# Vacuum feedthrough for a dual quartz crystal sensor

**Who needs it and why**
- Users of vacuum coating chambers measure film thickness with a water-cooled sensor that has two crystals and an air-driven shutter.
- All its services must enter through one CF40 port: two coaxial signals, water in and out, and shutter air.
- A water leak into the chamber ruins a coating run.

**Volume**
- 400 a year.

**What it must fit**
- Port: CF40 flange, 69.85 mm across and 12.7 mm thick, six bolts on 58.7 mm. Port bore 34.9 mm.
- Sensor tubes: three 1/8 inch metal-gasket face seals with male 5/16-24 nuts.
- Sensor cables: two 10-32 miniature coax plugs with 0.76 mm pins.
- Outside: two 3/16 inch two-ferrule water fittings (3/8-20 male), one 10-32 male air fitting, two BNC plugs.

**Size and access**
- The vacuum side passes the port bore with its couplings made up.
- Tube couplings stand at least 80 mm inside the flange face; nothing reaches beyond 125 mm.
- Water couplings stand at least 100 mm outside the flange; nothing reaches beyond 140 mm.
- Every nut and plug can be worked with its neighbours connected.

**Duty**
- Vacuum to 1e-9 mbar; helium leak below 1e-9 mbar l/s.
- Bake at 165 °C, drained.
- Water: 0.2 l/min at up to 4 bar, with less than 0.1 bar lost through both lines.
- Air: up to 7.6 bar.
- Signals: 6 MHz, a few volts. Each channel below 1 ohm end to end and above 100 megohms to the flange.
- A 100 N sideways pull on a BNC plug does no damage.

**Service**
- A worn BNC connector can be replaced without scrapping the unit.
- The sealing faces of the three tube couplings are covered until use.

---

## What decides the design

Pressure is a small load. At 7.6 bar a 3/16 inch tube with a 0.7 wall sees 0.76 × 1.68 / 0.7 = 1.8 MPa. The hard points are leak paths, five services inside a 34.9 bore, ceramic joined to steel through a bake, and a pull on a cable.

## Decisions

**1. Each tube runs unbroken through the flange.** Stubs joined on both sides would put more water joints beside the vacuum. With one seamless tube, the joint at the flange separates only air from vacuum. The two-ferrule fittings call for 4.76 outside diameter; a 0.7 wall leaves a 3.36 bore. The tubes are 304L, like the flange.

**2. The tubes are brazed, not welded, into the flange.** The water tubes sit 10.16 apart, which leaves 5.4 between them, too little for a welding torch. A weld would also join a 0.7 wall to a floor 11.5 thick. One furnace run closes all three joints. Each seat is reamed to 4.82, a gap of 0.03 a side, with a countersink for a silver-copper-palladium ring. Behind it the hole opens to 5.4 for 5 mm, so test helium reaches the braze.

**3. The water tubes lean apart outside the flange.** The face-seal nuts are 11.11 across flats and the water nuts 12.7, so neither pair fits side by side at a pitch of 10.16.
- Straight tubes at the face-seal nuts' final spacing would pass 7.5 from the coax centres. A coax housing and a tube need 6.35 + 2.38 = 8.7, so they would collide.
- Instead the tubes are set 2.75 degrees on the vacuum side, outward and toward the flange's axis. The face-seal nuts then stand about 16.4 apart, against 12.8 across corners.
- On the air side a set of 2.4 degrees, outward and down, puts the seated water nuts 17.5 apart, against 14.7 across corners.
- The air tube leans 0.6 degrees inward. Straight, its nut would reach 11.43 + 6.42 = 17.85 from the axis, and the port allows 17.45.
- All sets have a radius of 100, so a bent tube still passes its seat.

**4. The tube couplings take the sensor's own fittings.** A 316L gland is butt-welded to each vacuum end, with a rounded bead that presses into the gasket. A loose 316 nut is held captive by the gland's 6.6 head. It slides back to bare the bead, and a 1.6 side hole vents the thread and admits helium at the gasket.

**5. The ceramic seal sits in its own thin sleeve.** Between 20 and 165 °C steel grows about 0.25%, alumina 0.10% and Kovar 0.08%. Alumina brazed straight into steel would take that mismatch at its joint. Here an alumina bead is brazed between a Kovar pin and a Kovar sleeve. The sleeve's thin wall runs 2.5 from the bead's seat to the steel receptacle shell and takes up the difference. The bead's bare end faces insulate the pin from the sleeve.

**6. One solid pin carries each signal.** A wire would add a joint and could touch the housing. The pin takes a spring socket at the vacuum end and enters the BNC jack's solder cup at the other. Its own direct-current resistance is about 9 milliohms: 18.3 long, mostly 1.1 to 1.44 thick, at 0.49 microohm-metre.

**7. The BNC jack is a bought part, screwed into a vented housing.** A hermetic jack welded to the flange could not be replaced. Here the vacuum seal lies below the jack, and a 3.3 side hole faces the solder cup. An iron reaches the joint through it, and so does helium during the leak test. Tin-silver solder melts near 220 °C, well above the bake.

**8. The housing stands in a counterbore 2 deep.** Four tacks, each 3 long with a 1 mm leg, hold it. A 100 N pull at the bayonet acts 29.3 above the air face, or 2,930 N·mm. With tacks 6.3 from the centre and 2.1 mm² of throat each, the worst one sees about 110 MPa. The throat works in shear, where the brazed 304L flange yields near 0.577 × 170 = 98 MPa. The tacks must therefore grow to 4 long, for about 82 MPa; that isn't in the model yet.

## Making 400 a year

- **Flange:** turned from 304L bar; drilled, reamed and slotted on a mill. The knife edge and recess wall are turned after brazing, so heat and jigging cannot spoil them.
- **Tubes:** drawn stock, cut and bent.
- **Nuts and air adapter:** hexagon bar, turned and tapped, with plain bore under each thread for the tap. The nuts' threads are to be silvered against galling; the program still has them bare.
- **Glands, shells, sleeves, housings, pins and dust cap:** turned from bar. Male threads end in a relief.
- **Beads:** pressed, fired and ground, so they stay plain rings. The end faces are kept free of metal coating.
- **Spring sockets:** drilled from both ends in hardened beryllium copper, slit by wire, then plated.
- **Insulators:** turned PTFE.
- **Bought:** BNC jacks and washers, ferrules, braze rings, vinyl caps.

## Order of assembly

1. Braze bead and pin into each sleeve; test with helium.
2. Crimp on the spring sockets, which the furnace would soften. Laser-weld the sleeves to the shells.
3. Jig the tubes in the flange by both ends, lay on the rings, and braze in vacuum at 860 °C.
4. Turn the knife edge and clean.
5. Weld in the receptacles from the vacuum side, and weld the adapter to the air tube.
6. Slide on the face-seal nuts, then weld on the glands that trap them.
7. Tack on the housings and press in the insulators.
8. Screw in the jacks, then solder through the side holes.
9. Fit the water nuts and swage the ferrules. Test, then cap.

## Check against the brief

| Target | Verdict |
|---|---|
| CF40 interface | Met: 69.85 by 12.7, six 6.75 holes on 58.7 |
| Sensor and outside fittings | Threads drawn to match; 0.65 spring sockets grip the 0.76 pins; try each with its mate |
| Passes 34.9 bore | Shown at nominal sizes only, with couplings made up: nuts sweep about 34.2, which leaves 0.3 a side. A water tube leaning 0.2 degrees too far from the port's axis uses that up, so the jig's tolerance must be worked out; gauge every unit |
| Tube couplings 80 to 125 inside | Met: seated nuts span about 95 to 109 |
| Water couplings 100 to 140 outside | Met: nuts start at 114, tubes end at 127 |
| Access with neighbours connected | BNC plugs of 14.5 clear the water tubes by about 2.5; spanner swing and reach to the coax plugs to be tested |
| Vacuum and leak rate | To be tested on every unit |
| Bake at 165 °C | Materials suit it with the vinyl caps off; seal to be tested |
| Water loss below 0.1 bar | Met: 32 × 0.0008 × 0.24 × 0.38 / 0.00336² = 0.2 kPa a tube |
| Water 4 bar, air 7.6 bar | Tube stress under 2 MPa; joints to be proof-tested |
| Below 1 ohm, above 100 megohms | Pin about 9 milliohms at direct current; whole channel and insulation to be tested |
| 100 N on a BNC plug | Missed as drawn: tacks see about 110 MPa against 98 and must be lengthened; ceramic seal and bought jack to be tested |
| Replaceable BNC | Unsolder through the side hole, unscrew; the solder must stay molten for about three turns, a method to be proved before release |
| Covered tube seals | Met: a vinyl cap on each gland |
| 400 a year | About 8 a week, in small lots from bar and bought fittings; furnace and welding hours to be worked out |

**Trade-offs I accept, and one point still open**
- The brazed tubes are soft. With a section modulus of 8 mm³ and a yield of 170 MPa, about 10 N at a water tube's end, 132 from its seat, starts to bend it. Carry the unit by its flange and hold the mating fitting with a second spanner. A hose can pull that hard in use, so this stays open: the buyer must be asked to clamp the hoses.
- A face-seal nut drawn back against the flange stands outside the port bore. The nuts must be forward when the unit goes in.
- A scratched knife edge or a cracked bead means a new unit.
- Only one receptacle has a dust cap; the bag must protect the other.

design.py (build123d, millimetres) builds the pieces and their assembly, and ends with product, the parts list, where each made piece names the folder of its shop programs. Its other words: bodies: what moves as one, the first standing still; joins: how the copies of a body hold; joints: a tree, each at 0 in the pose drawn; flexible: thin and springy; stops: copies that meet at the end of a range; order: each copy with the way it comes from, and how far; show: about six seconds of the product at work; stands: false if it is held, hung or bolted down; mounted: what a wall, door or bench holds; part_of: the larger machine; yearly: how many are made in a year; spec: the ratings, loads, sizes and flows of such a product.

FILE: design.py
"""CF40 feedthrough for a dual quartz crystal sensor: two coax channels, water in and out, shutter air."""
from math import radians, tan

from build123d import *


# Flange, CF40: z runs from the vacuum face to the air face, y toward the air tube
FLANGE_D, FLANGE_T = 69.85, 12.7
RIM_CHAMFER, BACK_CHAMFER = 0.6, 1.0
BOLTS, BOLT_D, BOLT_CIRCLE, BOLT_SINK, BOLT_FRONT_SINK = 6, 6.75, 58.7, 7.6, 7.3
RECESS_D, FLOOR = 48.3, 1.2
KNIFE_D, KNIFE_TIP, KNIFE_ANGLE, KNIFE_BACK_ANGLE = 41.9, 0.65, 20, 60
ROOT_R = 0.2  # the insert's nose, between the knife's flank and the recess wall
KNIFE_ROOT = KNIFE_TIP + (RECESS_D - KNIFE_D) / 2 * tan(radians(KNIFE_ANGLE))
FLOOR_R = KNIFE_D / 2 - (FLOOR - KNIFE_TIP) / tan(radians(KNIFE_BACK_ANGLE))
GROOVE_W, GROOVE_DEPTH = 1, 1.6
TUBE_SEAT, TUBE_SINK = 4.82, 5.4  # reamed for a braze gap of 0.03 a side; the filler ring lies in the countersink
TUBE_RELIEF, RELIEF_DEPTH = 5.4, 5  # lets the tube's set pass, and helium reach the braze
FILLET_D, FILLET_H, FILLET_R = 6.9, 0.7, 1.6  # the filler ring is drawn as it has run
SHELL_SEAT, SHELL_SEAT_DEPTH, COAX_HOLE = 9.6, 1, BOLT_D
HOUSING_SEAT, HOUSING_SEAT_DEPTH = 12.6, 2
PORT_R, WATER_PITCH, WATER_DROP = 11.43, 10.16, 10.16
SIDES = (-1, 1)
AIR_PORT = (0, PORT_R)
WATER_PORTS = [(side * WATER_PITCH / 2, -WATER_DROP) for side in SIDES]
COAX_PORTS = [(side * PORT_R, 0) for side in SIDES]
BOLT_HOLES = [tuple(at.position)[:2] for at in PolarLocations(BOLT_CIRCLE / 2, BOLTS, 90)]

# Tubes, 3/16 x 0.028 inch. Their sets let the nuts turn side by side (an open spanner comes from outside, its jaws
# above and below the nut), and bring the face-seal nuts, corners and all, within a port of 34.9
TUBE_D, TUBE_WALL = 4.76, 0.7  # the nearest stock wall to 0.028 inch
VACUUM_REACH, WATER_REACH, AIR_REACH = 90.5, 127, 44.5
SET_FROM_FACE, SET_R = 4, 100  # the radius lets a set pass the reamed seat
VACUUM_SET, VACUUM_RISE = 2.75, 47  # a water tube's set, and its heading above the coax line
OUTER_SET, OUTER_RISE = 2.4, -40  # the same on the air side; both tubes alike
AIR_SET = 0.6  # toward the flange's axis

# Air adapter, 10-32 UNF female
UNF10_D, UNF10_PITCH, UNF10_CORE = 4.83, 0.794, 4.05
ADAPTER_AF, ADAPTER_HEX, ADAPTER_CONE, ADAPTER_NOSE = 7.94, 12.7, 2.8, 5.6
ADAPTER_L, ADAPTER_CORNERS = ADAPTER_HEX + ADAPTER_CONE, 9.5
ADAPTER_OUTLINE = [(ADAPTER_NOSE / 2, 0), (ADAPTER_CORNERS / 2, ADAPTER_CONE), (ADAPTER_CORNERS / 2, ADAPTER_L - 0.6), (ADAPTER_AF / 2 - 0.2, ADAPTER_L)]
SOCKET_D, ADAPTER_SOCKET, ADAPTER_THREAD = 4.9, 4.2, 8

# Gland and female nut, 1/8 inch metal gasket face seal, 5/16-24 UNF
GLAND_L, GLAND_D, WELD_D, WELD_L = 10.4, 5.08, 5.2, 2.4  # the weld bead is drawn as the collar that is melted for it
GLAND_BORE = 3.3
HEAD_D, HEAD_L, SEAL_CIRCLE, SEAL_W, SEAL_H = 6.6, 1.7, 4.8, 1.5, 0.3
NUT_AF, NUT_L, NUT_COLLAR_D, NUT_COLLAR_L, NUT_ROUND, NUT_BORE = 11.11, 13.5, 10.8, 3.4, 0.7, 5.5
NUT_THREAD_D, NUT_PITCH, NUT_CORE, NUT_THREAD, NUT_LIP = 7.94, 1.058, 6.9, 8, 3.2
TEST_HOLE_D, TEST_HOLE_Z = 1.6, 5.8

# Vinyl cap, as stretched over the gland's head
CAP_WALL, CAP_SKIRT, CAP_DOME = 0.9, 5.4, 2.7

# Nut and ferrules, 3/16 inch two-ferrule tube fitting, 3/8-20
WNUT_AF, WNUT_L, WNUT_COLLAR_D, WNUT_COLLAR_L, WNUT_ROUND, WNUT_BORE = 12.7, 11.9, 12, 3.6, 1, 4.95
WNUT_THREAD_D, WNUT_PITCH, WNUT_CORE, WNUT_THREAD, WNUT_LIP = 9.53, 1.27, 8.25, 8.3, 1.65
FERRULE_D, FERRULE_NOSE, FRONT_FERRULE_L, BACK_FERRULE_L, FERRULE_SEAT = 7.4, 5.2, 4.6, 2, 11.2
WEDGE_D, WEDGE_L, FERRULE_BITE = 6.4, 0.6, 0.04  # the back ferrule's nose, closed on the tube by the front one's mouth

# Miniature coax receptacle, 10-32 UNF male: z = 0 is the flange's floor
SHELL_NOSE, SHELL_LEAD, SHELL_RIM_D, SHELL_LAND_D, SHELL_PROUD = 4.3, 0.5, 9.5, 7.5, 0.3
SHELL_NECK_D, SHELL_NECK_L, SHELL_BORE, SHELL_MOUTH, SHELL_MOUTH_L = 3.8, 1.2, 2.7, 3.1, 1.8
PILOT_D, PILOT_L = 3.56, 0.4  # centres the seal sleeve for its butt weld
INSULATOR_D, INSULATOR_BORE, INSULATOR_HEAD_D, INSULATOR_RECESS = 2.75, 1.8, 3.05, 0.8  # its head stops on the mouth's cone
BARB_D, BARB_TIP, BARB_L = 2.85, 2.6, 1.2  # keeps the insulator in when a bake has eased its fit

# Hermetic seal: alumina between a Kovar pin and a thin Kovar sleeve, whose free length takes up the steel's growth
SLEEVE_Z, SLEEVE_D, SLEEVE_BORE, SLEEVE_FREE, SLEEVE_LAP, BEAD_SEAT = 4.5, 4.7, 3.6, 2.5, 2.5, 4
BEAD_D, BEAD_L, BEAD_BORE = 3.94, 4, 1.5  # metallised and nickel-plated outside and in the bore, the ends bare
PIN_D, PIN_COLLAR_D, PIN_COLLAR_L, STUB_D, STUB_L = 1.44, 2, 0.5, 0.82, 2.8  # the collar sets its depth in the bead
TAIL_D, TAIL_TIP, TAIL_POINT, TAIL_DEPTH = 1.1, 0.2, 0.8, 2.5  # the pin's pointed tail reaches into the jack's cup

# Spring socket for a plug pin of 0.76: only the tips grip it
SPRING_D, SPRING_L, GRIP_D, GRIP_L, GRIP_SINK, SPRING_BORE = 1.5, 8.5, 0.65, 0.7, 1.1, 0.85
SLIT_W, SLIT_L = 0.4, 5.5

# Knurled dust cap
DUST_D, DUST_L, DUST_BAND, DUST_GROOVE_W, DUST_GROOVE_D = 6.35, 7.8, 2.4, 0.6, 5.95
KNOB_D, KNOB_Z, KNOB_NECK, KNOB_BOSS_D, KNOB_BOSS_L = 2.4, 10.3, 1.8, 2.8, 1.1
KNURL_COUNT, KNURL_ROWS, KNURL_STEP, KNURL_SIDE, KNURL_DEPTH = 20, 8, 0.5, 0.5, 0.08
DUST_THREAD, DUST_HOLE = 5.3, 6.6

# Coax housing
HOUSING_D, HOUSING_L, FOOT_D, FOOT_L = 12.7, 23.3, 12.55, 4.8
SIDE_HOLE_D, SIDE_HOLE_Z = 3.3, 8.2
HOUSING_BORE, HOUSING_THREAD = 8.75, 10

# BNC jack, 50 ohm, UG-1094/U, 3/8-32 UNEF: z = 0 is under its collar
JACK_D, JACK_L, JACK_COLLAR_D, JACK_COLLAR_L, WASHER_T = 9.65, 11.7, 12.7, 1.4, 0.5
STUD_D, STUD_SPAN, STUD_Z, STUD_FLAT_D, STUD_FLAT_SPAN = 2, 11, 7.5, 4.4, 9
JACK_MOUTH_D, JACK_FLOOR, JACK_BORE, JACK_NOSE_D, JACK_NOSE = 8.35, 3.3, 6.4, 4.75, 8.5
JACK_THREAD_D, JACK_PITCH, JACK_THREAD, JACK_BACK = 9.53, 0.794, 8.7, 10.5
CONTACT_D, CONTACT_BORE, CONTACT_TAIL = 2.1, 1.35, 15.3

# Stations along a coax channel, from the flange's floor
FACE_Z = INSULATOR_RECESS - SHELL_NOSE
CONE_Z = SHELL_MOUTH_L - SHELL_NOSE + SHELL_MOUTH / 2  # apex of the mouth's 90 degree cone
BARB_Z = SLEEVE_Z + PILOT_L + 0.1
BEAD_Z = SLEEVE_Z + SLEEVE_FREE
HOUSING_Z = FLANGE_T - FLOOR - HOUSING_SEAT_DEPTH
JACK_Z = HOUSING_Z + HOUSING_L + WASHER_T
STUB_Z, COLLAR_Z, TIP_Z = FACE_Z + SPRING_L, BEAD_Z + BEAD_L, JACK_Z - CONTACT_TAIL + TAIL_DEPTH
PIN_VACUUM_END = [(STUB_D / 2, STUB_Z - STUB_L), (STUB_D / 2, STUB_Z), (PIN_D / 2, STUB_Z), (PIN_D / 2, COLLAR_Z), (PIN_COLLAR_D / 2, COLLAR_Z)]
PIN_AIR_END = [(TAIL_TIP / 2, TIP_Z), (TAIL_D / 2, TIP_Z - TAIL_POINT), *[(size / 2, COLLAR_Z + PIN_COLLAR_L) for size in (TAIL_D, PIN_COLLAR_D)]]

EDGE = 0.3
UP = (Align.CENTER, Align.CENTER, Align.MIN)

NUT_BACK, NUT_TURN = (22, 10.2, 19.2), (-5, 180, 160)
WNUT_BACK, WNUT_TURN = (9, 18), (20, 0)
JACK_TURN, ADAPTER_TURN = (55, 125), 25


def section(*corners):
    """Half section through (radius, z) corners, to be revolved about z."""
    with BuildSketch(Plane.XZ) as half:
        with BuildLine():
            Polyline(*corners, close=True)
        make_face()
    return half.sketch


def ring(outer, inner, length):
    with BuildPart() as sleeve:
        Cylinder(outer / 2, length, align=UP)
        Hole(inner / 2)
    return sleeve.part


def make_flange():
    r, root = FLANGE_D / 2, (RECESS_D / 2, KNIFE_ROOT)
    with BuildPart() as flange:
        with BuildSketch(Plane.XZ) as half:
            Polygon((0, FLOOR), (FLOOR_R, FLOOR), (KNIFE_D / 2, KNIFE_TIP), root, (RECESS_D / 2, 0), (r - RIM_CHAMFER, 0),
                    (r, RIM_CHAMFER), (r, FLANGE_T - BACK_CHAMFER), (r - BACK_CHAMFER, FLANGE_T), (0, FLANGE_T), align=None)
            fillet(half.vertices().sort_by_distance(root)[0], ROOT_R)
        revolve(axis=Axis.Z)
        with BuildSketch():  # leak-test grooves
            with PolarLocations(r, 2):
                SlotCenterToCenter(FLANGE_D - RECESS_D, GROOVE_W)
        extrude(amount=GROOVE_DEPTH, mode=Mode.SUBTRACT)
        with Locations(*COAX_PORTS):
            Cylinder(SHELL_SEAT / 2, FLOOR + SHELL_SEAT_DEPTH, align=UP, mode=Mode.SUBTRACT)
        with Locations((0, 0, FLANGE_T)):
            with Locations(*BOLT_HOLES):
                CounterSinkHole(BOLT_D / 2, BOLT_SINK / 2, counter_sink_angle=90)
            with Locations(AIR_PORT, *WATER_PORTS):
                CounterBoreHole(TUBE_SEAT / 2, TUBE_RELIEF / 2, RELIEF_DEPTH)
            with Locations(*COAX_PORTS):
                CounterBoreHole(COAX_HOLE / 2, HOUSING_SEAT / 2, HOUSING_SEAT_DEPTH)
        chamfer(flange.edges(Select.LAST).group_by(Axis.Z)[-1], EDGE)
        with Locations(*BOLT_HOLES), Locations(Rot(X=180)):
            CounterSinkHole(BOLT_D / 2, BOLT_FRONT_SINK / 2, counter_sink_angle=90)
        with Locations(AIR_PORT, *WATER_PORTS), Locations(Pos(Z=FLOOR) * Rot(X=180)):
            CounterSinkHole(TUBE_SEAT / 2, TUBE_SINK / 2, counter_sink_angle=90)
    return flange.part


def make_braze_ring():
    """z = 0 is the flange's floor."""
    with BuildPart() as filler:
        with BuildSketch(Plane.XZ):
            with BuildLine():
                skin = RadiusArc((TUBE_D / 2, -FILLET_H), (FILLET_D / 2, 0), FILLET_R)
                Polyline(skin @ 1, (TUBE_SINK / 2, 0), (TUBE_D / 2, (TUBE_SINK - TUBE_D) / 2), skin @ 0)
            make_face()
        revolve(axis=Axis.Z)
    return filler.part


def air_end():
    """The air tube's vacuum end, z pointing out of it."""
    return Pos(Z=-SET_FROM_FACE) * Rot(X=-AIR_SET) * Rot(Y=180) * Pos(Z=VACUUM_REACH - SET_FROM_FACE)


def vacuum_end(side):
    """A water tube's vacuum end, z pointing out of it."""
    return Pos(Z=-SET_FROM_FACE) * Rot(Z=side * VACUUM_RISE) * Rot(Y=180 - side * VACUUM_SET) * Pos(Z=VACUUM_REACH - SET_FROM_FACE)


def outer_end(side):
    """A water tube's air-side end, z pointing out of it."""
    return Pos(Z=FLANGE_T + SET_FROM_FACE) * Rot(Z=side * OUTER_RISE) * Rot(Y=side * OUTER_SET) * Pos(Z=WATER_REACH - SET_FROM_FACE)


def air_path():
    return [air_end().position, Vector(0, 0, -SET_FROM_FACE), Vector(0, 0, FLANGE_T + AIR_REACH)]


def water_path(side):
    return [vacuum_end(side).position, Vector(0, 0, -SET_FROM_FACE), Vector(0, 0, FLANGE_T + SET_FROM_FACE), outer_end(side).position]


def bent_tube(path):
    with BuildPart() as tube:
        with BuildLine():
            FilletPolyline(*path, radius=SET_R)
        with BuildSketch(Plane(path[0], z_dir=path[1] - path[0])):
            Circle(TUBE_D / 2)
            Circle(TUBE_D / 2 - TUBE_WALL, mode=Mode.SUBTRACT)
        sweep()
    return tube.part


def make_supply_tube():
    return bent_tube(water_path(SIDES[0]))


def make_return_tube():
    return bent_tube(water_path(SIDES[1]))


def make_air_tube():
    return bent_tube(air_path())


def make_air_adapter():
    with BuildPart() as adapter:
        with BuildSketch():
            RegularPolygon(ADAPTER_AF / 2, 6, major_radius=False)
        extrude(amount=ADAPTER_L)
        revolve(section((0, 0), *ADAPTER_OUTLINE, (0, ADAPTER_L)), Axis.Z, mode=Mode.INTERSECT)
        Cylinder(SOCKET_D / 2, ADAPTER_SOCKET, align=UP, mode=Mode.SUBTRACT)
        with Locations((0, 0, ADAPTER_L)):
            CounterBoreHole(UNF10_CORE / 2, UNF10_D / 2, ADAPTER_THREAD)
    return adapter.part


def make_gland():
    face = GLAND_L - SEAL_H
    with BuildPart() as gland:
        with BuildSketch(Plane.XZ):
            with BuildLine():
                seal = ThreePointArc((GLAND_BORE / 2, face), (SEAL_CIRCLE / 2, GLAND_L), ((SEAL_CIRCLE + SEAL_W) / 2, face))
                Polyline(seal @ 1, (HEAD_D / 2, face), (HEAD_D / 2, face - HEAD_L), (GLAND_D / 2, face - HEAD_L),
                         (GLAND_D / 2, WELD_L + EDGE), (WELD_D / 2, WELD_L), (WELD_D / 2, 0), (GLAND_BORE / 2, 0), seal @ 0)
            make_face()
        revolve(axis=Axis.Z)
    return gland.part


def nut_outline(af, length, collar_d, collar_l):
    """(radius, z) corners of a nut's round collar and of the chamfers on its hexagon."""
    r = collar_d / 2
    return [(r, 0), (r, collar_l), (af / 2 + 1.1, collar_l + 0.7), (af / 2 + 1.1, length - 0.7), (af / 2 - 0.1, length)]


def union_nut(af, length, collar_d, collar_l, collar_round, bore, core, lip, thread_d, thread_l):
    with BuildPart() as nut:
        with BuildSketch():
            RegularPolygon(af / 2, 6, major_radius=False)
        extrude(amount=length)
        revolve(section((0, 0), *nut_outline(af, length, collar_d, collar_l), (0, length)), Axis.Z, mode=Mode.INTERSECT)
        fillet(nut.edges().sort_by(Axis.Z)[0], collar_round)
        with Locations((0, 0, length)):
            CounterBoreHole(bore / 2, core / 2, length - lip)
            CounterSinkHole(thread_d / 2, thread_d / 2 + EDGE, thread_l, 90)
    return nut.part


def make_face_seal_nut():
    with BuildPart() as nut:
        add(union_nut(NUT_AF, NUT_L, NUT_COLLAR_D, NUT_COLLAR_L, NUT_ROUND, NUT_BORE, NUT_CORE, NUT_LIP, NUT_THREAD_D, NUT_THREAD))
        with Locations((0, 0, TEST_HOLE_Z)):  # helium port, over the gasket
            Cylinder(TEST_HOLE_D / 2, NUT_AF, rotation=(-90, 0, 0), align=UP, mode=Mode.SUBTRACT)
    return nut.part


def make_water_nut():
    return union_nut(WNUT_AF, WNUT_L, WNUT_COLLAR_D, WNUT_COLLAR_L, WNUT_ROUND, WNUT_BORE, WNUT_CORE, WNUT_LIP, WNUT_THREAD_D, WNUT_THREAD)


def make_back_ferrule():
    with BuildPart() as ferrule:
        Cylinder(FERRULE_D / 2, BACK_FERRULE_L, align=UP)
        with Locations((0, 0, BACK_FERRULE_L)):
            Cone(WEDGE_D / 2, FERRULE_NOSE / 2, WEDGE_L, align=UP)
        Hole((TUBE_D - FERRULE_BITE) / 2)
    return ferrule.part


def make_front_ferrule():
    with BuildPart() as ferrule:
        Cone(FERRULE_D / 2, FERRULE_NOSE / 2, FRONT_FERRULE_L, align=UP)
        Cone(WEDGE_D / 2, FERRULE_NOSE / 2, WEDGE_L, align=UP, mode=Mode.SUBTRACT)
        Hole((TUBE_D - FERRULE_BITE) / 2)
    return ferrule.part


def make_vinyl_cap():
    """z = 0 lies on the gland's sealing bead."""
    neck, head, under = GLAND_D / 2, HEAD_D / 2, -SEAL_H - HEAD_L
    with BuildPart() as cap:
        with BuildSketch(Plane.XZ):
            with BuildLine():
                skin = Spline((neck + CAP_WALL, -CAP_SKIRT), (neck + CAP_WALL + 0.3, under - 1.2), (head + CAP_WALL, -0.8),
                              (head, 1.1), (head / 2, CAP_DOME - 0.7), (0, CAP_DOME), tangents=[(0, 1), (-1, 0)])
                Polyline(skin @ 1, (0, CAP_DOME - 1.5), (SEAL_CIRCLE / 2, 0), (head, 0), (head, under), (neck, under - 1.5), (neck, -CAP_SKIRT), skin @ 0)
            make_face()
        revolve(axis=Axis.Z)
    return cap.part


def make_receptacle_shell():
    crest, neck, rim, mouth = UNF10_D / 2, SHELL_NECK_D / 2, SHELL_RIM_D / 2, SHELL_MOUTH / 2
    run_out = -SHELL_PROUD - SHELL_NECK_L
    with BuildPart() as shell:
        revolve(section((0, -SHELL_NOSE), (crest - SHELL_LEAD, -SHELL_NOSE), (crest, SHELL_LEAD - SHELL_NOSE), (crest, run_out),
                        (neck, run_out), (neck, -SHELL_PROUD), (SHELL_LAND_D / 2, -SHELL_PROUD), (rim, 0), (rim, SHELL_SEAT_DEPTH),
                        (SLEEVE_D / 2, SHELL_SEAT_DEPTH), (SLEEVE_D / 2, SLEEVE_Z), (0, SLEEVE_Z)), Axis.Z)
        Cylinder(PILOT_D / 2, SLEEVE_Z + PILOT_L, align=UP)
        Hole(SHELL_BORE / 2)
        revolve(section((0, -SHELL_NOSE), (mouth, -SHELL_NOSE), (mouth, CONE_Z - mouth), (0, CONE_Z)), Axis.Z, mode=Mode.SUBTRACT)
    return shell.part


def make_seal_sleeve():
    with BuildPart() as sleeve:
        Cylinder(SLEEVE_D / 2, SLEEVE_FREE + SLEEVE_LAP, align=UP)
        with Locations((0, 0, SLEEVE_FREE + SLEEVE_LAP)):
            CounterBoreHole(SLEEVE_BORE / 2, BEAD_SEAT / 2, SLEEVE_LAP)
    return sleeve.part


def make_sealing_bead():
    return ring(BEAD_D, BEAD_BORE, BEAD_L)


def make_insulator():
    head, shank, end = INSULATOR_HEAD_D / 2, INSULATOR_D / 2, BARB_Z + BARB_L
    with BuildPart() as insulator:
        revolve(section((0, FACE_Z), (head, FACE_Z), (head, CONE_Z - head), (shank, CONE_Z - shank), (shank, BARB_Z),
                        (BARB_D / 2, BARB_Z), (BARB_TIP / 2, end), (0, end)), Axis.Z)
        Hole(INSULATOR_BORE / 2)
    return insulator.part


def make_centre_pin():
    with BuildPart() as pin:
        revolve(section((0, STUB_Z - STUB_L), *PIN_VACUUM_END, *reversed(PIN_AIR_END), (0, TIP_Z)), Axis.Z)
    return pin.part


def make_spring_socket():
    """z = 0 is its mouth."""
    with BuildPart() as socket:
        Cylinder(SPRING_D / 2, SPRING_L, align=UP)
        with Locations(Rot(X=180)):
            CounterSinkHole(GRIP_D / 2, GRIP_SINK / 2, counter_sink_angle=90)
        with Locations((0, 0, SPRING_L)):
            Hole(SPRING_BORE / 2, SPRING_L - GRIP_L)
        Box(2 * SPRING_D, SLIT_W, SLIT_L, align=UP, mode=Mode.SUBTRACT)
    return socket.part


def make_dust_cap():
    with BuildPart() as cap:
        Cylinder(DUST_D / 2, DUST_L, align=UP)
        chamfer(cap.edges().sort_by(Axis.Z)[-1], EDGE)
        with Locations((0, 0, DUST_BAND)):
            add(ring(DUST_D, DUST_GROOVE_D, DUST_GROOVE_W), mode=Mode.SUBTRACT)
        for row in range(1, KNURL_ROWS + 1):  # diamond knurl
            with Locations((0, 0, DUST_BAND + DUST_GROOVE_W + row * KNURL_STEP)), PolarLocations(DUST_D / 2, KNURL_COUNT, row * 180 / KNURL_COUNT):
                Box(2 * KNURL_DEPTH, KNURL_SIDE, KNURL_SIDE, rotation=(45, 0, 0), mode=Mode.SUBTRACT)
        Cylinder(KNOB_BOSS_D / 2, DUST_L + KNOB_BOSS_L, align=UP)
        Cylinder(KNOB_NECK / 2, KNOB_Z, align=UP)
        with Locations((0, 0, KNOB_Z)):
            Sphere(KNOB_D / 2)
        Cylinder(UNF10_CORE / 2, DUST_HOLE, align=UP, mode=Mode.SUBTRACT)
        Cylinder(UNF10_D / 2, DUST_THREAD, align=UP, mode=Mode.SUBTRACT)
    return cap.part


def make_coax_housing():
    with BuildPart() as housing:
        Cylinder(FOOT_D / 2, FOOT_L, align=UP)
        with Locations((0, 0, FOOT_L)):
            Cylinder(HOUSING_D / 2, HOUSING_L - FOOT_L, align=UP)
        with Locations((0, 0, HOUSING_L)):
            CounterBoreHole(HOUSING_BORE / 2, JACK_THREAD_D / 2, HOUSING_THREAD)
        with Locations((0, 0, SIDE_HOLE_Z)):  # the jack's solder cup is reached through it
            Cylinder(SIDE_HOLE_D / 2, HOUSING_D, rotation=(0, 90, 0), align=UP, mode=Mode.SUBTRACT)
    return housing.part


def make_jack_washer():
    return ring(JACK_COLLAR_D + 0.2, JACK_THREAD_D + 0.2, WASHER_T)


def make_bnc_shell():
    with BuildPart() as shell:
        Cylinder(JACK_D / 2, JACK_L, align=UP)
        Cylinder(JACK_COLLAR_D / 2, JACK_COLLAR_L, align=UP)
        chamfer(shell.edges().filter_by(GeomType.CIRCLE).group_by(SortBy.RADIUS)[-1], 0.15)
        with Locations((0, 0, -JACK_THREAD)):
            Cylinder(JACK_THREAD_D / 2, JACK_THREAD, align=UP)
        with Locations((0, 0, STUD_Z)), PolarLocations(STUD_FLAT_SPAN / 2, 2), Locations(Rot(Y=90)):  # bayonet studs on coined flats
            Cylinder(STUD_FLAT_D / 2, 1, align=UP, mode=Mode.SUBTRACT)
            Cylinder(STUD_D / 2, (STUD_SPAN - STUD_FLAT_SPAN) / 2, align=UP)
        with Locations((0, 0, JACK_L)):
            CounterBoreHole(JACK_BORE / 2, JACK_MOUTH_D / 2, JACK_L - JACK_FLOOR)
    return shell.part


def make_bnc_insulator():
    with BuildPart() as insulator:
        with Locations((0, 0, -JACK_BACK)):
            Cylinder(JACK_BORE / 2, JACK_BACK + JACK_FLOOR, align=UP)
        Cylinder(JACK_NOSE_D / 2, JACK_NOSE, align=UP)
        Hole(CONTACT_D / 2)
    return insulator.part


def make_bnc_contact():
    with BuildPart() as contact:
        with Locations((0, 0, -CONTACT_TAIL)):
            Cylinder(CONTACT_D / 2, CONTACT_TAIL + JACK_NOSE, align=UP)
            Hole(CONTACT_BORE / 2, 3)  # solder cup
        with Locations((0, 0, JACK_NOSE)):
            Hole(CONTACT_BORE / 2, 5)  # socket
    return contact.part


# Places in the product: the flange's axis lies along x, the air side toward +x
FLANGE = Plane((0, 0, FLANGE_D / 2), x_dir=(0, 1, 0), z_dir=(1, 0, 0)).location
AIR = FLANGE * Pos(*AIR_PORT)
ADAPTER = AIR * Pos(Z=FLANGE_T + AIR_REACH - ADAPTER_SOCKET) * Rot(Z=ADAPTER_TURN)
WATER = [FLANGE * Pos(*port) for port in WATER_PORTS]
VACUUM_ENDS = [AIR * air_end()] + [at * vacuum_end(side) for at, side in zip(WATER, SIDES)]
OUTER_ENDS = [at * outer_end(side) for at, side in zip(WATER, SIDES)]
SEALS = [at * Pos(Z=GLAND_L) for at in VACUUM_ENDS]
COAX = [FLANGE * Pos(*port, FLOOR) * Rot(Z=turn) for port, turn in zip(COAX_PORTS, (180, 0))]
HOUSINGS = [at * Pos(Z=HOUSING_Z) for at in COAX]
JACKS = [at * Pos(Z=JACK_Z) * Rot(Z=turn) for at, turn in zip(COAX, JACK_TURN)]
SEAT_MIDDLE = (FLOOR + FLANGE_T - RELIEF_DEPTH) / 2
NUT_SEAT = SEAL_H + HEAD_L + NUT_LIP
WNUT_SEAT = FERRULE_SEAT + WNUT_LIP
NUTS = [at * Pos(Z=-NUT_SEAT - back) * Rot(Z=turn) for at, back, turn in zip(SEALS, NUT_BACK, NUT_TURN)]
WNUTS = [at * Pos(Z=-WNUT_SEAT - back) * Rot(Z=turn) for at, back, turn in zip(OUTER_ENDS, WNUT_BACK, WNUT_TURN)]
DUST_CAP = COAX[0] * Pos(Z=-SHELL_PROUD) * Rot(Y=180)
NUT_TRAVEL = [VACUUM_REACH + GLAND_L - NUT_SEAT + FLOOR - FILLET_H / 2 - FILLET_D / 2 * tan(radians(tilt)) for tilt in (AIR_SET, VACUUM_SET, VACUUM_SET)]
WNUT_TRAVEL = WATER_REACH - WNUT_SEAT - (HOUSING_L - HOUSING_SEAT_DEPTH + WASHER_T + JACK_COLLAR_L)

if __name__ == "__main__":
    assembly = Compound(children=[
        FLANGE * make_flange(),  # Flange-1
        AIR * make_air_tube(),  # Air tube-1
        WATER[0] * make_supply_tube(),  # Supply tube-1
        WATER[1] * make_return_tube(),  # Return tube-1
        *[at * Pos(Z=FLOOR) * make_braze_ring() for at in (AIR, *WATER)],  # Braze ring
        ADAPTER * make_air_adapter(),  # Air adapter-1
        *[at * Pos(Z=-GLAND_L) * make_gland() for at in SEALS],  # Gland
        *[at * make_face_seal_nut() for at in NUTS],  # Face seal nut
        *[at * make_vinyl_cap() for at in SEALS],  # Vinyl cap
        *[at * make_water_nut() for at in WNUTS],  # Water nut
        *[at * Pos(Z=-FERRULE_SEAT) * make_back_ferrule() for at in OUTER_ENDS],  # Back ferrule
        *[at * Pos(Z=BACK_FERRULE_L - FERRULE_SEAT) * make_front_ferrule() for at in OUTER_ENDS],  # Front ferrule
        *[at * make_receptacle_shell() for at in COAX],  # Receptacle shell
        *[at * Pos(Z=SLEEVE_Z) * make_seal_sleeve() for at in COAX],  # Seal sleeve
        *[at * Pos(Z=BEAD_Z) * make_sealing_bead() for at in COAX],  # Sealing bead
        *[at * make_centre_pin() for at in COAX],  # Centre pin
        *[at * Pos(Z=FACE_Z) * make_spring_socket() for at in COAX],  # Spring socket
        *[at * make_insulator() for at in COAX],  # Insulator
        DUST_CAP * make_dust_cap(),  # Dust cap-1
        *[at * make_coax_housing() for at in HOUSINGS],  # Coax housing
        *[at * Pos(Z=HOUSING_L) * make_jack_washer() for at in HOUSINGS],  # Jack washer
        *[at * make_bnc_shell() for at in JACKS],  # BNC shell
        *[at * make_bnc_insulator() for at in JACKS],  # BNC insulator
        *[at * make_bnc_contact() for at in JACKS],  # BNC contact
    ])


def point(place, z=0):
    return list((place * Pos(Z=z)).position)


def way(place, length=1):
    return list(place.z_axis.direction * length)


def thread(male, d, pitch, start, end):
    return [{"male": male, "d": d, "pitch": pitch, "from": [0, 0, start], "to": [0, 0, end]}]


def steel(folder, grade="304", **more):
    return {"folder": folder, "material": f"stainless steel {grade}", "finish": "stainless steel", **more}


def joint(name, kind, place, travel, **more):
    return {"name": name, "type": kind, "on": "frame", "moves": name, "at": point(place), "axis": way(place), "range": travel, **more}


TUBES = {1: "Air tube-1", 2: "Supply tube-1", 3: "Return tube-1"}
PAIR = (1, 2)
TO_AIR, TO_VACUUM = [1, 0, 0], [-1, 0, 0]
BNC = "BNC bulkhead jack UG-1094/U, 50 ohm, solder cup"

product = {
    "name": "CF40 dual quartz crystal sensor feedthrough",
    "yearly": 400,
    "pieces": {
        "Flange": steel("flange", "304L"),
        "Air tube": steel("air_tube", "304L"),
        "Supply tube": steel("supply_tube", "304L"),
        "Return tube": steel("return_tube", "304L"),
        "Air adapter": steel("air_adapter", threads=thread(False, UNF10_D, UNF10_PITCH, ADAPTER_L, ADAPTER_L - ADAPTER_THREAD)),
        "Gland": steel("gland", "316L"),
        "Face seal nut": steel("face_seal_nut", "316", threads=thread(False, NUT_THREAD_D, NUT_PITCH, NUT_L, NUT_L - NUT_THREAD)),
        "Water nut": steel("water_nut", "316", threads=thread(False, WNUT_THREAD_D, WNUT_PITCH, WNUT_L, WNUT_L - WNUT_THREAD)),
        "Receptacle shell": steel("receptacle_shell", threads=thread(True, UNF10_D, UNF10_PITCH, -SHELL_NOSE, -SHELL_PROUD - SHELL_NECK_L)),
        "Dust cap": steel("dust_cap", finish="blackened steel", threads=thread(False, UNF10_D, UNF10_PITCH, 0, DUST_THREAD)),
        "Coax housing": steel("coax_housing", threads=thread(False, JACK_THREAD_D, JACK_PITCH, HOUSING_L, HOUSING_L - HOUSING_THREAD)),
        "Sealing bead": {"folder": "sealing_bead", "material": "ceramic Al2O3", "finish": "white ceramic"},
        "Centre pin": {"folder": "centre_pin", "material": "nickel alloy Kovar", "finish": "nickel"},
        "Seal sleeve": {"folder": "seal_sleeve", "material": "nickel alloy Kovar", "finish": "steel"},
        "Spring socket": {"folder": "spring_socket", "material": "beryllium copper", "finish": "gold"},  # mill-hardened, yield 650 MPa
        "Insulator": {"folder": "insulator", "material": "PTFE", "finish": "white plastic"},
        "Braze ring": {"bought": "filler ring BVAg-31 (Ag-Cu-Pd), wire 0.75, for 3/16 inch tube", "material": "silver alloy",
                       "finish": "stainless steel", "grams": 0.05},
        "Vinyl cap": {"bought": "dip-moulded vinyl end cap for 3/16 inch tube", "material": "soft PVC", "finish": "#17753f plastic",
                      "flexible": True, "grams": 0.3},
        "Back ferrule": {"bought": "back ferrule for 3/16 inch tube", "material": "stainless steel 316", "finish": "stainless steel", "grams": 0.4},
        "Front ferrule": {"bought": "front ferrule for 3/16 inch tube", "material": "stainless steel 316", "finish": "stainless steel", "grams": 0.5},
        "Jack washer": {"bought": "lock washer 3/8 inch for BNC jack", "material": "phosphor bronze", "finish": "nickel", "grams": 0.3},
        "BNC shell": {"bought": BNC, "material": "brass", "finish": "nickel", "grams": 6,
                      "threads": thread(True, JACK_THREAD_D, JACK_PITCH, 0, -JACK_THREAD)},
        "BNC insulator": {"bought": BNC, "material": "PTFE", "finish": "white plastic", "grams": 1},
        "BNC contact": {"bought": BNC, "material": "beryllium copper", "finish": "gold", "grams": 0.6},
    },
    "bodies": {
        "frame": ["Flange-1"],
        **{f"cap {n}": [f"Vinyl cap-{n}"] for n in TUBES},
        **{f"seal nut {n}": [f"Face seal nut-{n}"] for n in TUBES},
        **{f"water nut {n}": [f"Water nut-{n}"] for n in PAIR},
        "dust cap": ["Dust cap-1"],
    },
    "joins": [
        # A jig on the bolt holes takes both ends of each tube, which fixes reach and heading, and the tubes are tacked in it.
        # Vacuum furnace at 860 C, which does not sensitise 304L; the knife edge is turned afterwards
        *[[tube, "Flange-1", "braze"] for tube in TUBES.values()],
        *[[f"Braze ring-{n}", "Flange-1", "braze"] for n in TUBES],
        *[[f"Gland-{n}", tube, "weld"] for n, tube in TUBES.items()],  # tacked on a mandrel through both bores; TIG without wire, so no crown
        ["Air adapter-1", "Air tube-1", "weld"],  # TIG
        # BVAg-31, which wets bare Kovar, in a furnace run of its own, upright in a graphite jig that centres the pin's stub:
        # the bead rests on the sleeve's step, the pin's collar on the bead. The coats take half of each gap
        *[[f"Sealing bead-{n}", f"{metal}-{n}", "braze"] for n in PAIR for metal in ("Seal sleeve", "Centre pin")],
        *[[f"Spring socket-{n}", f"Centre pin-{n}", "crimp"] for n in PAIR],  # after the furnace and the seal's helium test
        *[[f"Seal sleeve-{n}", f"Receptacle shell-{n}", "weld"] for n in PAIR],  # laser, through the sleeve's wall onto the pilot
        *[[f"Receptacle shell-{n}", "Flange-1", "weld"] for n in PAIR],  # pulsed TIG on the vacuum side, a copper chill on the thread
        *[[f"Coax housing-{n}", "Flange-1", "weld"] for n in PAIR],  # four tacks, each 3 long with a leg of 1; not drawn
        # Tin-silver, for the bake: a fluxed ring on the tail lies on the cup's mouth, and an iron of 1.6 melts it through the side hole
        *[[f"Centre pin-{n}", f"BNC contact-{n}", "solder"] for n in PAIR],
        *[[f"Insulator-{n}", f"Receptacle shell-{n}", "press"] for n in PAIR],  # its barb also springs out behind the bore
        *[[f"{end} ferrule-{n}", TUBES[n + 1], "crimp"] for n in PAIR for end in ("Back", "Front")],  # their nut swages them in a presetting tool
    ],
    "joints": [
        *[joint(f"cap {n}", "slide", at, [0, 25], loose=True) for n, at in zip(TUBES, SEALS)],  # they stretch over the heads; off before use
        # The nuts lie loose on their tubes; in service they screw onto fittings that are not part of the product
        *[joint(f"seal nut {n}", "turn-slide", at, {"slide": [back - travel, back]}, after={f"cap {n}": 25}, holds_by="hand")
          for n, at, back, travel in zip(TUBES, NUTS, NUT_BACK, NUT_TRAVEL)],
        *[joint(f"water nut {n}", "turn-slide", at, {"slide": [back - WNUT_TRAVEL, back]}, holds_by="hand")
          for n, at, back in zip(PAIR, WNUTS, WNUT_BACK)],
        joint("dust cap", "screw", DUST_CAP, [0, 1800], pitch=UNF10_PITCH, comes_out=True),  # finger tight; off before pump-down
    ],
    "stops": [
        *[{"joint": f"seal nut {n}.slide", "at": at, "between": [f"Face seal nut-{n}", other]}
          for n, back, travel in zip(TUBES, NUT_BACK, NUT_TRAVEL) for at, other in ((back, f"Gland-{n}"), (back - travel, "Flange-1"))],
        *[{"joint": f"water nut {n}.slide", "at": at, "between": [f"Water nut-{n}", other]}
          for n, back in zip(PAIR, WNUT_BACK) for at, other in ((back, f"Back ferrule-{n}"), (back - WNUT_TRAVEL, f"BNC shell-{n}"))],
        {"joint": "dust cap", "at": 0, "between": ["Dust cap-1", "Receptacle shell-1"]},
    ],
    "order": [
        *[{"group": f"seal {n}", "steps": [
            {"put": [f"Seal sleeve-{n}"]},
            {"put": [f"Sealing bead-{n}"], "from": TO_AIR, "travel": 10},
            {"put": [f"Centre pin-{n}"], "from": TO_AIR, "travel": 15}]} for n in PAIR],
        *[{"group": f"receptacle {n}", "steps": [
            {"put": [f"@seal {n}"]},
            {"put": [f"Spring socket-{n}"], "from": TO_VACUUM, "travel": 10},
            {"put": [f"Receptacle shell-{n}"], "from": TO_VACUUM, "travel": 15}]} for n in PAIR],
        {"put": ["Flange-1"]},
        *[{"put": [TUBES[n + 1]], "path": [way(FLANGE, SEAT_MIDDLE - FLANGE_T - SET_FROM_FACE), way(at, -WATER_REACH - 10)]} for n, at in zip(PAIR, OUTER_ENDS)],
        {"put": ["Air tube-1"], "from": TO_VACUUM, "travel": 65},
        # Flange, tubes and rings are brazed before anything else goes on
        *[{"put": [f"Braze ring-{n}"], "path": [way(FLANGE, -FLOOR - SET_FROM_FACE), way(at, VACUUM_REACH)]} for n, at in zip(TUBES, SEALS)],
        *[{"put": [f"@receptacle {n}"], "from": TO_VACUUM, "travel": 110} for n in PAIR],
        {"put": ["Air adapter-1"], "from": TO_AIR, "travel": 15},
        *[{"put": [f"{piece}-{n}"], "from": way(at), "travel": 30} for n, at in zip(TUBES, SEALS) for piece in ("Face seal nut", "Gland")],
        {"put": [f"Coax housing-{n}" for n in PAIR], "from": TO_AIR, "travel": 135},
        {"put": [f"Insulator-{n}" for n in PAIR], "from": TO_VACUUM, "travel": 15},
        {"put": [f"Jack washer-{n}" for n in PAIR], "from": TO_AIR, "travel": 110},
        # A jack's thread leads its cup over the pin's point; it is tightened, and only then soldered
        *[{"put": [f"BNC {part}-{n}" for part in ("shell", "insulator", "contact")], "from": TO_AIR, "travel": 125} for n in PAIR],  # screwed in
        *[{"put": [f"{piece}-{n}"], "from": way(at), "travel": 40}
          for n, at in zip(PAIR, OUTER_ENDS) for piece in ("Water nut", "Back ferrule", "Front ferrule")],
        {"put": ["Dust cap-1"], "from": TO_VACUUM, "travel": 10},  # screwed on
        *[{"put": [f"Vinyl cap-{n}"], "from": way(at), "travel": 15} for n, at in zip(TUBES, SEALS)],
    ],
    "show": [
        {"move": {f"cap {n}": 25 for n in TUBES}, "seconds": 1.2},
        {"move": {"dust cap": 1800}, "seconds": 1.5},
        {"move": {**{f"seal nut {n}.slide": back for n, back in zip(TUBES, NUT_BACK)},
                  **{f"water nut {n}.slide": back for n, back in zip(PAIR, WNUT_BACK)}}, "seconds": 1.5},
        {"move": {**{f"seal nut {n}.turn": 360 for n in TUBES}, **{f"water nut {n}.turn": 360 for n in PAIR}}, "seconds": 2},
    ],
    "stands": False,
    "mounted": ["Flange-1"],
    "part_of": "vacuum coating chamber",
    "spec": {
        "mates": [
            ["Flange-1", "CF40 flange", point(FLANGE), TO_VACUUM],
            *[[f"Face seal nut-{n}", "face seal 1/8 female", point(at), way(at)] for n, at in zip(TUBES, SEALS)],
            *[[f"Water nut-{n}", "3/8-20"] for n in PAIR],
            *[[f"Receptacle shell-{n}", "10-32"] for n in PAIR],
            *[[f"BNC shell-{n}", "BNC jack"] for n in PAIR],
            ["Air adapter-1", "10-32"],
        ],
        "vacuum": ["Flange-1", *TUBES.values(), *[f"{piece}-{n}" for piece in ("Braze ring", "Gland", "Face seal nut") for n in TUBES],
                   *[f"{piece}-{n}" for piece in ("Receptacle shell", "Seal sleeve", "Sealing bead", "Centre pin", "Spring socket", "Insulator") for n in PAIR]],
        "wetted": ["Supply tube-1", "Return tube-1", "Gland-2", "Gland-3"],
        "mbar": 1e-9, "bake_c": 165, "bar": 7.6, "grams": 455, "size": [243.3, FLANGE_D, FLANGE_D],  # vacuum and bake: with the caps off
        "flows": [
            {"of": "air", "bar": 7.6, "in": point(ADAPTER, ADAPTER_L - 1), "out": point(SEALS[0], -1), "bore": 3},
            {"of": "water", "bar": 4, "in": point(OUTER_ENDS[0], -1), "out": point(SEALS[1], -1), "bore": 3},
            {"of": "water", "bar": 4, "in": point(SEALS[2], -1), "out": point(OUTER_ENDS[1], -1), "bore": 3},
        ],
        "loads": [
            *[{"in": tube, "bar": bar} for tube, bar in zip(TUBES.values(), (7.6, 4, 4))],
            {"on": "Flange-1", "newtons": 140, "way": TO_VACUUM, "at": point(FLANGE, FLANGE_T)},  # one atmosphere within the knife edge
            {"on": "BNC shell-1", "newtons": 100, "way": [0, 0, -1], "at": point(JACKS[0], STUD_Z)},  # a tug on the cable
        ],
    },
}
